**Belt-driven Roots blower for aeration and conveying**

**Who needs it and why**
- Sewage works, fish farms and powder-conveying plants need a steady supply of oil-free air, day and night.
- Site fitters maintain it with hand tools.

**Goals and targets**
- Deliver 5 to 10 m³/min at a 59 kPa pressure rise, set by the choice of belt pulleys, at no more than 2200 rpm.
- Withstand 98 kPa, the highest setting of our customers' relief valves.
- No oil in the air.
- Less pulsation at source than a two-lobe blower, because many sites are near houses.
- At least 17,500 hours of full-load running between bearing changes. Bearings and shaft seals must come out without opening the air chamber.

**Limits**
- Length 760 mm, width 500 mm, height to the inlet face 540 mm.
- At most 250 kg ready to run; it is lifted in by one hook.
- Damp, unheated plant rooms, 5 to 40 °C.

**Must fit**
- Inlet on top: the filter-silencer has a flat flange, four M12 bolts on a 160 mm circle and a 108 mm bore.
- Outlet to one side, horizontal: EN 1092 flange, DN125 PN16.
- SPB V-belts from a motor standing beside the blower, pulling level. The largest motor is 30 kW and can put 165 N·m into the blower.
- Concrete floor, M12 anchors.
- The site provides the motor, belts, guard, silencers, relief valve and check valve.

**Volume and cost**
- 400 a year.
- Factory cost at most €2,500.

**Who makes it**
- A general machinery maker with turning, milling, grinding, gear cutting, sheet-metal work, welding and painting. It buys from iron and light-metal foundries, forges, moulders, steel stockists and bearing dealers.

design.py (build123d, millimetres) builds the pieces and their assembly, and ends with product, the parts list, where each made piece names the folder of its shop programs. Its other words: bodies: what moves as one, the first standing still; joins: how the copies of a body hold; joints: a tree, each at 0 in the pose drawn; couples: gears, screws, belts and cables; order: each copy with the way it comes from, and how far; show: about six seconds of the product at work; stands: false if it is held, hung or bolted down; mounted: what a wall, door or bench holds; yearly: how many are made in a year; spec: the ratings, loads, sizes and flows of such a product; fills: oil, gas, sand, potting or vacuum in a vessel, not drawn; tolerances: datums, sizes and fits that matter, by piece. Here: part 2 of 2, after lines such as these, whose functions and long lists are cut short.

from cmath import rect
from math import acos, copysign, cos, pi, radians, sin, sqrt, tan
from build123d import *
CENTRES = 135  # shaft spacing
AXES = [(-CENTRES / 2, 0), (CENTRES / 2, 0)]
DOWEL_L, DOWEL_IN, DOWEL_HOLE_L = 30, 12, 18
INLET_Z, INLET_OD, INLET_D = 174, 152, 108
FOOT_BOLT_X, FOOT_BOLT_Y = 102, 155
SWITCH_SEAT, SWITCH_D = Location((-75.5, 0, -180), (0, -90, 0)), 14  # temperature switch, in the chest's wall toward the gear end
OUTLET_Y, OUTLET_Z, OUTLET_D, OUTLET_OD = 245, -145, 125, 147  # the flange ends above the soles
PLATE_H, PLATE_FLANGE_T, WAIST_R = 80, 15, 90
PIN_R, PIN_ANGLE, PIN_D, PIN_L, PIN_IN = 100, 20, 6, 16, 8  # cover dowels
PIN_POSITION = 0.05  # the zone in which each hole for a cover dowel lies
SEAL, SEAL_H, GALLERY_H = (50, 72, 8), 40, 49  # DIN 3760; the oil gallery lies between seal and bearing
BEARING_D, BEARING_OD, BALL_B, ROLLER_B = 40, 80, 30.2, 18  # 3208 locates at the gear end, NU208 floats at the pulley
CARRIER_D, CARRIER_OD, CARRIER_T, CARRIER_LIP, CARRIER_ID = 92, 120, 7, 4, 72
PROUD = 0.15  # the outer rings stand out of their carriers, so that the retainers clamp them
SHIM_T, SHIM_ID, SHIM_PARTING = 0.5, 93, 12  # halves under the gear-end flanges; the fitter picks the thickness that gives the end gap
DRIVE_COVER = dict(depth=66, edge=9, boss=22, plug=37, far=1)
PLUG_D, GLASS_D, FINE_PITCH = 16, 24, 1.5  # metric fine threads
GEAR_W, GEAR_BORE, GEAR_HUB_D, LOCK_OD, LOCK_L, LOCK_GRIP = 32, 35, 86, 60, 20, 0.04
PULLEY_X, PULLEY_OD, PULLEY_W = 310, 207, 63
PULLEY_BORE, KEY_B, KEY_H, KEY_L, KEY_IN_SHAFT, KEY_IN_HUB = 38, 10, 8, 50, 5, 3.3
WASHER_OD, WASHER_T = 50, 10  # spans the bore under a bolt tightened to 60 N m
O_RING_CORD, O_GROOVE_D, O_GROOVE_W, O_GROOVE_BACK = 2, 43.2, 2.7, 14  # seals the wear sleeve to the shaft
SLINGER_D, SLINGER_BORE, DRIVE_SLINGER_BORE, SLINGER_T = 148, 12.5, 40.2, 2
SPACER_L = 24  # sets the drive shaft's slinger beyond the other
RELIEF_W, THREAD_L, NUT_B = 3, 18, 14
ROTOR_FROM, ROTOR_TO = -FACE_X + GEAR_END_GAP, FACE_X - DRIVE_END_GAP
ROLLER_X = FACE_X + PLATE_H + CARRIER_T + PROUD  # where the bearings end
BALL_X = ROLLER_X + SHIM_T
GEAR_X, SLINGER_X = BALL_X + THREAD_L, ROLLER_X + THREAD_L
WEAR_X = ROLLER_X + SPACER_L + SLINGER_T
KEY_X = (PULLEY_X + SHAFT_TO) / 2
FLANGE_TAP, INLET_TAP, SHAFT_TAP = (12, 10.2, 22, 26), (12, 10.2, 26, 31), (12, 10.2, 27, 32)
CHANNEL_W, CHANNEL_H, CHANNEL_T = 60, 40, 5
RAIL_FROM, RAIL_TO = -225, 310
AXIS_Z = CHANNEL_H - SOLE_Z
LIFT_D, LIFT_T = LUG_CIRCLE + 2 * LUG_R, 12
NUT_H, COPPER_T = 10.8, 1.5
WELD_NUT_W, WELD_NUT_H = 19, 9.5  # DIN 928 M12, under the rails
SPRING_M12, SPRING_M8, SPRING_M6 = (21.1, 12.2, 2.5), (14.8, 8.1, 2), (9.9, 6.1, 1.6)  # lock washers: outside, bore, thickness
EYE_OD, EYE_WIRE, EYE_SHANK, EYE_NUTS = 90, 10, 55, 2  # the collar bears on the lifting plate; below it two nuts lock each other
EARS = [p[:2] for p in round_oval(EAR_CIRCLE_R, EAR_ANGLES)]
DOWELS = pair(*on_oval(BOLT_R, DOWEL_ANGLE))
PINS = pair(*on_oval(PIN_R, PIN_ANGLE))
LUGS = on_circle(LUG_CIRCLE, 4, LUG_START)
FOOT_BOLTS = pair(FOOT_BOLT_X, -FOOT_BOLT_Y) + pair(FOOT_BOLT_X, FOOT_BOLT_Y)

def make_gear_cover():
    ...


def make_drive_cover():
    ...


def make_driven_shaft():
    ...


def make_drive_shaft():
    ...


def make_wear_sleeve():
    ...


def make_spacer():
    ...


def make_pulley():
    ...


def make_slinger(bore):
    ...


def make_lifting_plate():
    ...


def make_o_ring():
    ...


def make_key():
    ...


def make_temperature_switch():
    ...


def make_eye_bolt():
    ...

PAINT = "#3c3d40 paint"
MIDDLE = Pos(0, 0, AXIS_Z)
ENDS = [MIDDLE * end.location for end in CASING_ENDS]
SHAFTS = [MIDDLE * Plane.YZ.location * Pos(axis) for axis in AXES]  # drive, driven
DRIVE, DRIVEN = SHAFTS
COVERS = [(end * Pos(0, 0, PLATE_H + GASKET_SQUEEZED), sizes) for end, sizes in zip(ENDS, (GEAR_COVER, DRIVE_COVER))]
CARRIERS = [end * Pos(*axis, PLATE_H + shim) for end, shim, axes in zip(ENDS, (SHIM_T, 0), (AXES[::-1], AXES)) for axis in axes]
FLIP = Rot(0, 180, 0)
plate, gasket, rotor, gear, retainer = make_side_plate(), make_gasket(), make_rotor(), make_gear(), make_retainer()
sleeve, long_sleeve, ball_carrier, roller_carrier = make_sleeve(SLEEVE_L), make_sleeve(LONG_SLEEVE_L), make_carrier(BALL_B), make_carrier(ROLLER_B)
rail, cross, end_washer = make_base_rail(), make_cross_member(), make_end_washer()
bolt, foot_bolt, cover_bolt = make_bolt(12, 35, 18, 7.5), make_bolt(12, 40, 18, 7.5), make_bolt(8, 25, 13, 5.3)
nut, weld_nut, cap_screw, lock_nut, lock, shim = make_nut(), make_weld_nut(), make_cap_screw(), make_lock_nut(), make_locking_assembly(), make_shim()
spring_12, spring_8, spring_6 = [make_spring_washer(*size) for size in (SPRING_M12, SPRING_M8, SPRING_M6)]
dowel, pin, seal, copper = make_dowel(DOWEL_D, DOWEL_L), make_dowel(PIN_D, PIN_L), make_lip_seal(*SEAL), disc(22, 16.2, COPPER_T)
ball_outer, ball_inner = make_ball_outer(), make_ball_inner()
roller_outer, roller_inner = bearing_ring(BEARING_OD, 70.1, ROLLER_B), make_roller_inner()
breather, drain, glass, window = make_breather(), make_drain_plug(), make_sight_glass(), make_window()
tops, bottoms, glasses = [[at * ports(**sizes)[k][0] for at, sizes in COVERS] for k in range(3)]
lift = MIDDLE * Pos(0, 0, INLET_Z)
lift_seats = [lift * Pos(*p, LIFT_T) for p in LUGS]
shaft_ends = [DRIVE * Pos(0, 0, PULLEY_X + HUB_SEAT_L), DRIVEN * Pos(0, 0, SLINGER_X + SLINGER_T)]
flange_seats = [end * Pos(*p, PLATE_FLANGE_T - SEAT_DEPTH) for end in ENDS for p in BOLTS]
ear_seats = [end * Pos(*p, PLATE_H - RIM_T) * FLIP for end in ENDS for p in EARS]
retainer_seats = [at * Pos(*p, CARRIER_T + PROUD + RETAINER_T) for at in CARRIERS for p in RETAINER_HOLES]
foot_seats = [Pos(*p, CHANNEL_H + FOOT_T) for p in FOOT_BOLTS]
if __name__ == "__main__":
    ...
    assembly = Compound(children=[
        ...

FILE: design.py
        COVERS[0][0] * make_gear_cover(),  # Gear cover-1
        COVERS[1][0] * make_drive_cover(),  # Drive cover-1
        *[Pos(0, s * FOOT_BOLT_Y, CHANNEL_H) * rail for s in (-1, 1)],  # Base rail
        *[Location((x, 0, 0), 90) * FLIP * cross for x in (RAIL_FROM + CHANNEL_W / 2, RAIL_TO - CHANNEL_W / 2)],  # Cross member
        DRIVE * make_drive_shaft(),  # Drive shaft-1
        DRIVEN * make_driven_shaft(),  # Driven shaft-1
        *[s * Pos(0, 0, ROTOR_FROM) * rotor for s in SHAFTS],  # Rotor
        *[s * Pos(0, 0, ROTOR_FROM) * FLIP * sleeve for s in SHAFTS],  # Sleeve
        *[s * Pos(0, 0, ROTOR_TO) * long_sleeve for s in SHAFTS],  # Long sleeve
        *[at * ball_carrier for at in CARRIERS[:2]],  # Ball bearing carrier
        *[at * roller_carrier for at in CARRIERS[2:]],  # Roller bearing carrier
        *[at * Location((0, 0, -SHIM_T), turn) * shim for turn in (0, 180) for at in CARRIERS[:2]],  # Shim
        *[s * Pos(0, 0, -GEAR_X) * FLIP * gear for s in SHAFTS],  # Timing gear
        *[s * Pos(0, 0, -GEAR_X - GEAR_W) * FLIP * lock for s in SHAFTS],  # Locking assembly
        *[s * Pos(0, 0, -BALL_X) * ball_outer for s in SHAFTS],  # Ball bearing outer
        *[s * Pos(0, 0, -BALL_X) * ball_inner for s in SHAFTS],  # Ball bearing inner
        *[s * Pos(0, 0, ROLLER_X - ROLLER_B) * roller_outer for s in SHAFTS],  # Roller bearing outer
        *[s * Pos(0, 0, ROLLER_X - ROLLER_B) * roller_inner for s in SHAFTS],  # Roller bearing inner
        *[s * Pos(0, 0, -BALL_X) * FLIP * lock_nut for s in SHAFTS],  # Lock nut
        DRIVEN * Pos(0, 0, ROLLER_X) * lock_nut,  # Lock nut-3
        DRIVE * Pos(0, 0, ROLLER_X) * make_spacer(),  # Spacer-1
        DRIVE * Pos(0, 0, ROLLER_X + SPACER_L) * make_slinger(DRIVE_SLINGER_BORE),  # Drive slinger-1
        DRIVE * Pos(0, 0, WEAR_X) * make_wear_sleeve(),  # Wear sleeve-1
        DRIVE * Pos(0, 0, PULLEY_X - O_GROOVE_BACK) * make_o_ring(),  # O-ring-1
        DRIVE * Location((PULLEY_BORE / 2 - KEY_IN_SHAFT, 0, KEY_X), (0, 90, 0)) * make_key(),  # Key-1
        DRIVE * Pos(0, 0, PULLEY_X) * make_pulley(),  # Pulley-1
        DRIVEN * Pos(0, 0, SLINGER_X) * make_slinger(SLINGER_BORE),  # Slinger-1
        *[at * end_washer for at in shaft_ends],  # End washer
        *[at * Pos(0, 0, WASHER_T) * spring_12 for at in shaft_ends],  # End lock washer
        *[at * Pos(0, 0, WASHER_T + SPRING_M12[2]) * bolt for at in shaft_ends],  # End bolt
        *[end * Pos(*axis, SEAL_H) * seal for end in ENDS for axis in AXES],  # Lip seal
        COVERS[1][0] * Pos(*AXES[0], DRIVE_COVER["depth"]) * FLIP * seal,  # Drive seal-1
        *[at * Pos(0, 0, CARRIER_T + PROUD) * retainer for at in CARRIERS],  # Retainer
        *[at * spring_6 for at in retainer_seats],  # Retainer lock washer
        *[at * Pos(0, 0, SPRING_M6[2]) * cap_screw for at in retainer_seats],  # Retainer screw
        *[end * Pos(*p, -DOWEL_IN) * dowel for end in ENDS for p in DOWELS],  # Plate dowel
        *[end * Pos(*p, PLATE_H - PIN_IN) * pin for end in ENDS for p in PINS],  # Cover dowel
        *[at * spring_12 for at in flange_seats + foot_seats + lift_seats],  # Spring washer
        *[at * Pos(0, 0, SPRING_M12[2]) * bolt for at in flange_seats + lift_seats],  # Flange bolt
        *[at * spring_8 for at in ear_seats],  # Cover lock washer
        *[at * Pos(0, 0, SPRING_M8[2]) * cover_bolt for at in ear_seats],  # Cover bolt
        *[at * Pos(0, 0, SPRING_M12[2]) * foot_bolt for at in foot_seats],  # Foot bolt
        *[Pos(*p, CHANNEL_H - CHANNEL_T) * FLIP * weld_nut for p in FOOT_BOLTS],  # Foot nut
        *[at * copper for at in tops + bottoms],  # Sealing ring
        *[at * Pos(0, 0, COPPER_T) * breather for at in tops],  # Breather
        *[at * Pos(0, 0, COPPER_T) * drain for at in bottoms],  # Drain plug
        *[at * glass for at in glasses],  # Sight glass
        *[at * Pos(0, 0, 2) * window for at in glasses],  # Sight glass window
        MIDDLE * SWITCH_SEAT * make_temperature_switch(),  # Temperature switch-1
        lift * make_lifting_plate(),  # Lifting plate-1
        *[lift * Pos(0, 0, -k * NUT_H) * FLIP * nut for k in range(EYE_NUTS)],  # Eye nut
        lift * Pos(0, 0, LIFT_T) * make_eye_bolt(),  # Eye bolt-1
    ])


def made(name, material, finish, **more):
    return {name: {"folder": name.lower().replace(" ", "_"), "material": material, "finish": finish, **more}}


def bought(name, sold_as, finish=None, **more):
    return {name: {"bought": sold_as, **({"finish": finish} if finish else {}), **more}}


def thread(d, pitch, start, end, male=True, at=(0, 0)):
    return {"male": male, "d": d, "pitch": pitch, "from": [*at, start], "to": [*at, end]}


def copies(name, first, last=None):
    return [f"{name}-{k}" for k in (range(first, last + 1) if last else range(1, first + 1))]


def put(names, way, travel):
    return {"put": names, "from": way, "travel": travel}


LEFT, RIGHT, BEHIND, ABOVE, BELOW = [-1, 0, 0], [1, 0, 0], [0, 1, 0], [0, 0, 1], [0, 0, -1]
BALL = "double-row angular contact ball bearing 3208, 40 x 80 x 30.2, 48 kN"
LIP_SEAL = "rotary shaft seal 50 x 72 x 8, type A, FKM"
ROLLER = "cylindrical roller bearing NU208, 40 x 80 x 18, 62 kN"
SPRING = "spring lock washer M12, DIN 127 B, 12.2 x 21.1 x 2.5"
GLASS = "oil sight glass M24x1.5 with seal"
SHAFT_END = ("End washer", "End lock washer", "End bolt")
NUT_THREADS = [thread(BEARING_D, FINE_PITCH, -BALL_X - RELIEF_W / 2, -GEAR_X), thread(BEARING_D, FINE_PITCH, ROLLER_X + RELIEF_W / 2, SLINGER_X)]


def turning(k):
    """What both shafts carry: 1 is the drive shaft, 2 the driven one."""
    names = ("Rotor", "Sleeve", "Long sleeve", "Timing gear", "Locking assembly", "Ball bearing inner", "Roller bearing inner", "Lock nut")
    return [f"{name}-{k}" for name in (*names, *SHAFT_END)]


def plate_steps(k, way):
    """A side plate, slid on over two guide studs, dowelled and bolted to the casing: 1 at the gear end, 2 at the drive end."""
    def own(name, n):
        return copies(name, (k - 1) * n + 1, k * n)

    return [{"group": f"plate {k}", "steps": [{"put": [f"Side plate-{k}"]}, put(own("Cover dowel", 2), way, 20)]},
            put([f"@plate {k}"], way, 280), put(own("Plate dowel", 2), way, 32), put(own("Spring washer", 8), way, 10), put(own("Flange bolt", 8), way, 38)]


def rotor_steps(k, bar):
    """A rotor and both its sleeves, shrunk on their shaft."""
    return [{"put": [bar]}, put([f"Rotor-{k}"], LEFT, 410), put([f"Sleeve-{k}"], LEFT, 170), put([f"Long sleeve-{k}"], RIGHT, 260)]


def bearing_steps(kind, k, way, travel):
    """A bearing goes into its carrier, and both onto the shaft."""
    steps = [{"put": [f"{kind} carrier-{k}"]}, put([f"{kind} outer-{k}", f"{kind} inner-{k}"], way, 35)]
    return [{"group": f"{kind} {k}", "steps": steps}, put([f"@{kind} {k}"], way, travel)]


def pin_holes(z):
    """The close places of the cover dowels' holes, at a height inside them."""
    return {"features": [{"at": [*p, z], "size": "H7", "position": PIN_POSITION} for p in PINS]}


def cover_bolts(k):
    """Each comes into the waist from outside, and then goes toward its cover."""
    side = 2 * k - 1
    return [{"put": [f"{name}-{6 * k + n + 1}"], "path": [[-26 * side, 0, 0], [0, 0, 120] if y > 0 else [0, copysign(230, x) * side, 0]]}
            for n, (x, y) in enumerate(EARS) for name in ("Cover lock washer", "Cover bolt")]


product = {
    "name": "Roots blower",
    "yearly": 400,
    "pieces": {
        **made("Casing", "cast iron", PAINT, threads=[thread(12, 1.75, INLET_Z, INLET_Z - INLET_TAP[2], False, lug) for lug in LUGS]),
        **made("Side plate", "cast iron", PAINT),
        **made("Gear cover", "cast iron", PAINT),
        **made("Drive cover", "cast iron", PAINT),
        **made("Gasket", "card", "dark grey card"),
        **made("Base rail", "mild steel S235", PAINT),
        **made("Cross member", "mild steel S235", PAINT),
        **made("Rotor", "ductile iron", "bright steel"),
        **made("Drive shaft", "alloy steel 42CrMo4", "ground steel", threads=NUT_THREADS[:1]),
        **made("Driven shaft", "steel C45", "ground steel", threads=NUT_THREADS),
        **made("Sleeve", "bearing steel 100Cr6", "ground steel"),
        **made("Long sleeve", "bearing steel 100Cr6", "ground steel"),
        **made("Spacer", "steel C45", "steel"),
        **made("Wear sleeve", "bearing steel 100Cr6", "ground steel"),
        **made("Timing gear", "nitriding steel 31CrMoV9", "steel"),
        **made("Pulley", "cast iron", "cast iron"),
        **made("Ball bearing carrier", "steel C45", "steel"),
        **made("Roller bearing carrier", "steel C45", "steel"),
        **made("Shim", "steel DC01", "bright steel"),
        **made("Retainer", "structural steel S355", "steel"),
        **made("Slinger", "steel DC01", "steel"),
        **made("Drive slinger", "steel DC01", "steel"),
        **made("End washer", "alloy steel 42CrMo4", "blackened steel"),
        **made("Lifting plate", "structural steel S355", PAINT),
        **bought("Ball bearing outer", BALL, "ground steel", material="bearing steel 100Cr6", grams=280),
        **bought("Ball bearing inner", BALL, "ground steel", material="bearing steel 100Cr6", grams=330),
        **bought("Roller bearing outer", ROLLER, "ground steel", material="bearing steel 100Cr6", grams=155),
        **bought("Roller bearing inner", ROLLER, "ground steel", material="bearing steel 100Cr6", grams=215),
        **bought("Lock nut", "precision lock nut M40 x 1.5, 58 x 14, radial screws", "blackened steel", material="alloy steel 42CrMo4", grams=143,
                 threads=[thread(BEARING_D, FINE_PITCH, 0, NUT_B, male=False)]),
        **bought("Locking assembly", "locking assembly 35 x 60, 700 N m", "steel", material="steel", grams=266),
        **bought("Lip seal", LIP_SEAL, "black rubber", material="rubber FKM", grams=40),
        **bought("Drive seal", LIP_SEAL, "black rubber", material="rubber FKM", grams=40),
        **bought("O-ring", "ORING 40x2", "black rubber", material="rubber FKM"),
        **bought("Key", "parallel key DIN6885 A 10 x 8 x 50, steel C45", "bright steel", material="steel C45", grams=30),
        **bought("Flange bolt", "ISO4017 M12x35", PAINT),
        **bought("Spring washer", SPRING, PAINT, material="spring steel", grams=4),
        **bought("End lock washer", SPRING, "zinc steel", material="spring steel", grams=4),
        **bought("Cover lock washer", "spring lock washer M8, DIN 127 B, 8.1 x 14.8 x 2", PAINT, material="spring steel", grams=2),
        **bought("Retainer lock washer", "spring lock washer M6, DIN 7980, square section, 6.1 x 9.9 x 1.6", "zinc steel", material="spring steel", grams=0.6),
        **bought("Cover bolt", "ISO4017 M8x25", PAINT),
        **bought("Foot bolt", "ISO4017 M12x40", PAINT),
        **bought("Foot nut", "square weld nut M12, DIN 928, unplated", PAINT, material="mild steel S235", grams=18,
                 threads=[thread(12, 1.75, 0, WELD_NUT_H, male=False)]),
        **bought("End bolt", "ISO4017 M12x35"),
        **bought("Retainer screw", "ISO4762 M6x25"),
        **bought("Plate dowel", "ISO2338 10x30", PAINT),
        **bought("Cover dowel", "ISO2338 6x16"),
        **bought("Sealing ring", "flat sealing ring DIN 7603 16 x 22 x 1.5, copper, for M16", PAINT, material="copper", grams=2),
        **bought("Breather", "breather and filler plug M16x1.5", PAINT, material="steel", grams=70, threads=[thread(PLUG_D, FINE_PITCH, 0, -12)]),
        **bought("Drain plug", "screw plug DIN910 M16x1.5, steel, hexagon head 17", "zinc steel", material="mild steel S235", grams=37,
                 threads=[thread(PLUG_D, FINE_PITCH, 0, -12)]),
        **bought("Sight glass", GLASS, "aluminium", material="aluminium", grams=17, threads=[thread(GLASS_D, FINE_PITCH, 0, -10)]),
        **bought("Sight glass window", GLASS, "clear", material="glass", grams=3),
        **bought("Temperature switch", "screw-in temperature switch M14x1.5 with sealing ring, opens when hot, trip point by test", "zinc steel", material="steel", grams=60,
                 threads=[thread(SWITCH_D, FINE_PITCH, 0, -12)]),
        **bought("Eye nut", "ISO4032 M12", PAINT),
        **bought("Eye bolt", "eye bolt M12 x 55, large eye, grade 8, 340 kg", PAINT, material="alloy steel 42CrMo4", grams=230, threads=[thread(12, 1.75, 0, -EYE_SHANK)]),
    },
    "bodies": {"frame": ["Casing-1"],
               "drive rotor": ["Drive shaft-1", "Spacer-1", "Drive slinger-1", "Wear sleeve-1", "O-ring-1", "Key-1", "Pulley-1", *turning(1)],
               "driven rotor": ["Driven shaft-1", "Lock nut-3", "Slinger-1", *turning(2)]},
    "joins": [
        *[[rail, cross, "weld"] for rail in copies("Base rail", 2) for cross in copies("Cross member", 2)],  # MAG fillet welds
        *[[f"Foot nut-{k + 1}", f"Base rail-{k // 2 + 1}", "weld"] for k in range(4)],  # projection welds
        # Rotors, sleeves and inner rings go on hot and shrink tight
        *[[f"{name}-{k}", bar, "press"] for k, bar in ((1, "Drive shaft-1"), (2, "Driven shaft-1"))
          for name in ("Rotor", "Sleeve", "Long sleeve", "Ball bearing inner", "Roller bearing inner")],
        # No screw crosses a slit: twelve axial screws draw two cones together, which spread slit rings against shaft and gear
        *[[f"Locking assembly-{k}", other, "clamp"] for k, bar in ((1, "Drive shaft-1"), (2, "Driven shaft-1")) for other in (bar, f"Timing gear-{k}")],
        # The seals are drawn as fitted; free, they are larger than their seats and their lips smaller than their lands
        *[[f"{name}-{k + 1}", f"Side plate-{k // 2 + 1}", "press"] for name in ("Lip seal", "Plate dowel", "Cover dowel") for k in range(4)],
        *[[dowel, "Casing-1", "press"] for dowel in copies("Plate dowel", 4)],
        ["Drive seal-1", "Drive cover-1", "press"],
    ],
    "joints": [{"name": name, "type": "hinge", "on": "frame", "moves": f"{name} rotor", "at": [0, y, AXIS_Z], "axis": RIGHT}
               for name, (y, _) in zip(("drive", "driven"), AXES)],
    "couples": [{"follows": "driven", "drive": "drive", "ratio": -1, "between": ["Timing gear-2", "Timing gear-1"]}],
    "order": [
        {"put": copies("Base rail", 2)}, put(copies("Foot nut", 4), BELOW, 40), put(copies("Cross member", 2), ABOVE, 50),
        put(["Casing-1"], ABOVE, 60), put(copies("Spring washer", 17, 20), ABOVE, 10),
        *[{"put": [f"Foot bolt-{k + 1}"], "path": [[0, 0, 42], [2 * x, 0, 0]]} for k, (x, _) in enumerate(FOOT_BOLTS)],
        *plate_steps(1, LEFT),
        {"group": "rotors", "steps": [*rotor_steps(1, "Drive shaft-1"), {"group": "driven", "steps": rotor_steps(2, "Driven shaft-1")}, put(["@driven"], LEFT, 520)]},
        put(["@rotors"], RIGHT, 420),
        *plate_steps(2, RIGHT),
        put(copies("Lip seal", 2), LEFT, 125), put(copies("Lip seal", 3, 4), RIGHT, 215),
        *[step for k in (1, 2) for step in bearing_steps("Ball bearing", k, LEFT, 110) + bearing_steps("Roller bearing", k, RIGHT, 190)],
        put(copies("Shim", 2), ABOVE, 130), put(copies("Shim", 3, 4), BELOW, 130),
        put(copies("Lock nut", 2), LEFT, 80), put(["Lock nut-3"], RIGHT, 25),
        put(copies("Retainer", 2), LEFT, 80), *[put(copies(name, 8), LEFT, 30) for name in ("Retainer lock washer", "Retainer screw")],
        put(copies("Retainer", 3, 4), RIGHT, 180), *[put(copies(name, 9, 16), RIGHT, 30) for name in ("Retainer lock washer", "Retainer screw")],
        *[put([f"{name}-{k}"], LEFT, 60) for k in (1, 2) for name in ("Timing gear", "Locking assembly")],
        put(["Slinger-1"], RIGHT, 20), *[put([f"{name}-2"], RIGHT, 40) for name in SHAFT_END], put(["Spacer-1"], RIGHT, 170), put(["Drive slinger-1"], RIGHT, 145),
        {"group": "wear sleeve", "steps": [{"put": ["Wear sleeve-1"]}, put(["O-ring-1"], RIGHT, 20)]}, put(["@wear sleeve"], RIGHT, 145),
        put(["Gasket-1"], LEFT, 90), put(["Gear cover-1"], LEFT, 90), *cover_bolts(0),
        {"group": "drive cover", "steps": [{"put": ["Drive cover-1"]}, put(["Drive seal-1"], LEFT, 70)]},
        put(["Gasket-2"], RIGHT, 180), put(["@drive cover"], RIGHT, 180), *cover_bolts(1),
        *[put([f"Sight glass-{k}", f"Sight glass window-{k}"], BEHIND, 15) for k in (1, 2)],
        put(["Temperature switch-1"], LEFT, 35),
        put(copies("Sealing ring", 3, 4), BELOW, 10), put(copies("Drain plug", 2), BELOW, 15),
        put(copies("Sealing ring", 2), ABOVE, 10), put(copies("Breather", 2), ABOVE, 15),
        put(["Key-1"], BEHIND, 15), put(["Pulley-1"], RIGHT, 70), *[put([f"{name}-1"], RIGHT, 45) for name in SHAFT_END],
        {"group": "lifting plate", "steps": [{"put": ["Lifting plate-1"]}, put(["Eye bolt-1"], ABOVE, EYE_SHANK + 3),
                                             *[put([name], BELOW, EYE_SHANK + 3) for name in copies("Eye nut", EYE_NUTS)]]},
        put(["@lifting plate"], ABOVE, EYE_SHANK), put(copies("Spring washer", 21, 24), ABOVE, 10), put(copies("Flange bolt", 17, 20), ABOVE, 38),
    ],
    # Each side plate is bolted on and centred on the casing's bores; then its dowel holes are reamed through both, and the set is marked
    "tolerances": {"together": [["Side plate", "Casing"]], "Side plate": pin_holes(PLATE_H - PIN_IN / 2),
                   "Gear cover": pin_holes(PIN_IN / 2), "Drive cover": pin_holes(PIN_IN / 2)},
    "stands": False, "mounted": copies("Cross member", 2),  # bolted down against the belts' pull
    "show": [{"move": {"drive": 1080}, "seconds": 6, "steady": True}],
    "fills": [{"in": "Gear cover-1", "of": "mineral oil", "litres": 2.8}, {"in": "Drive cover-1", "of": "mineral oil", "litres": 1.7}],
    "spec": {
        "size": [685, 454, 597], "grams": 227000, "watts": 30000,  # with oil; the largest motor
        "mates": [["Drive shaft-1", "keyed shaft 38"], ["Pulley-1", "keyed hub 38"], ["Pulley-1", "V pulley SPB"], ["Casing-1", "PN16 flange 125"], ["Casing-1", "PCD 160"]],
        "loads": [{"joint": "drive", "newton_metres": 165}, {"in": "Casing-1", "bar": 0.98},
                  {"on": "Pulley-1", "newtons": 3000, "way": [0, -1, 0], "at": [PULLEY_X + PULLEY_W / 2, -CENTRES / 2, AXIS_Z]},
                  {"on": "Eye bolt-1", "newtons": 2230, "way": ABOVE}],
        # The way is never open from end to end: the lobes carry the air round in shut pockets
        "flows": [{"of": "air", "bar": 0.98, "in": [30, 0, AXIS_Z + INLET_Z - 10], "out": [0, OUTLET_Y - 10, AXIS_Z + OUTLET_Z]}],
    },
}
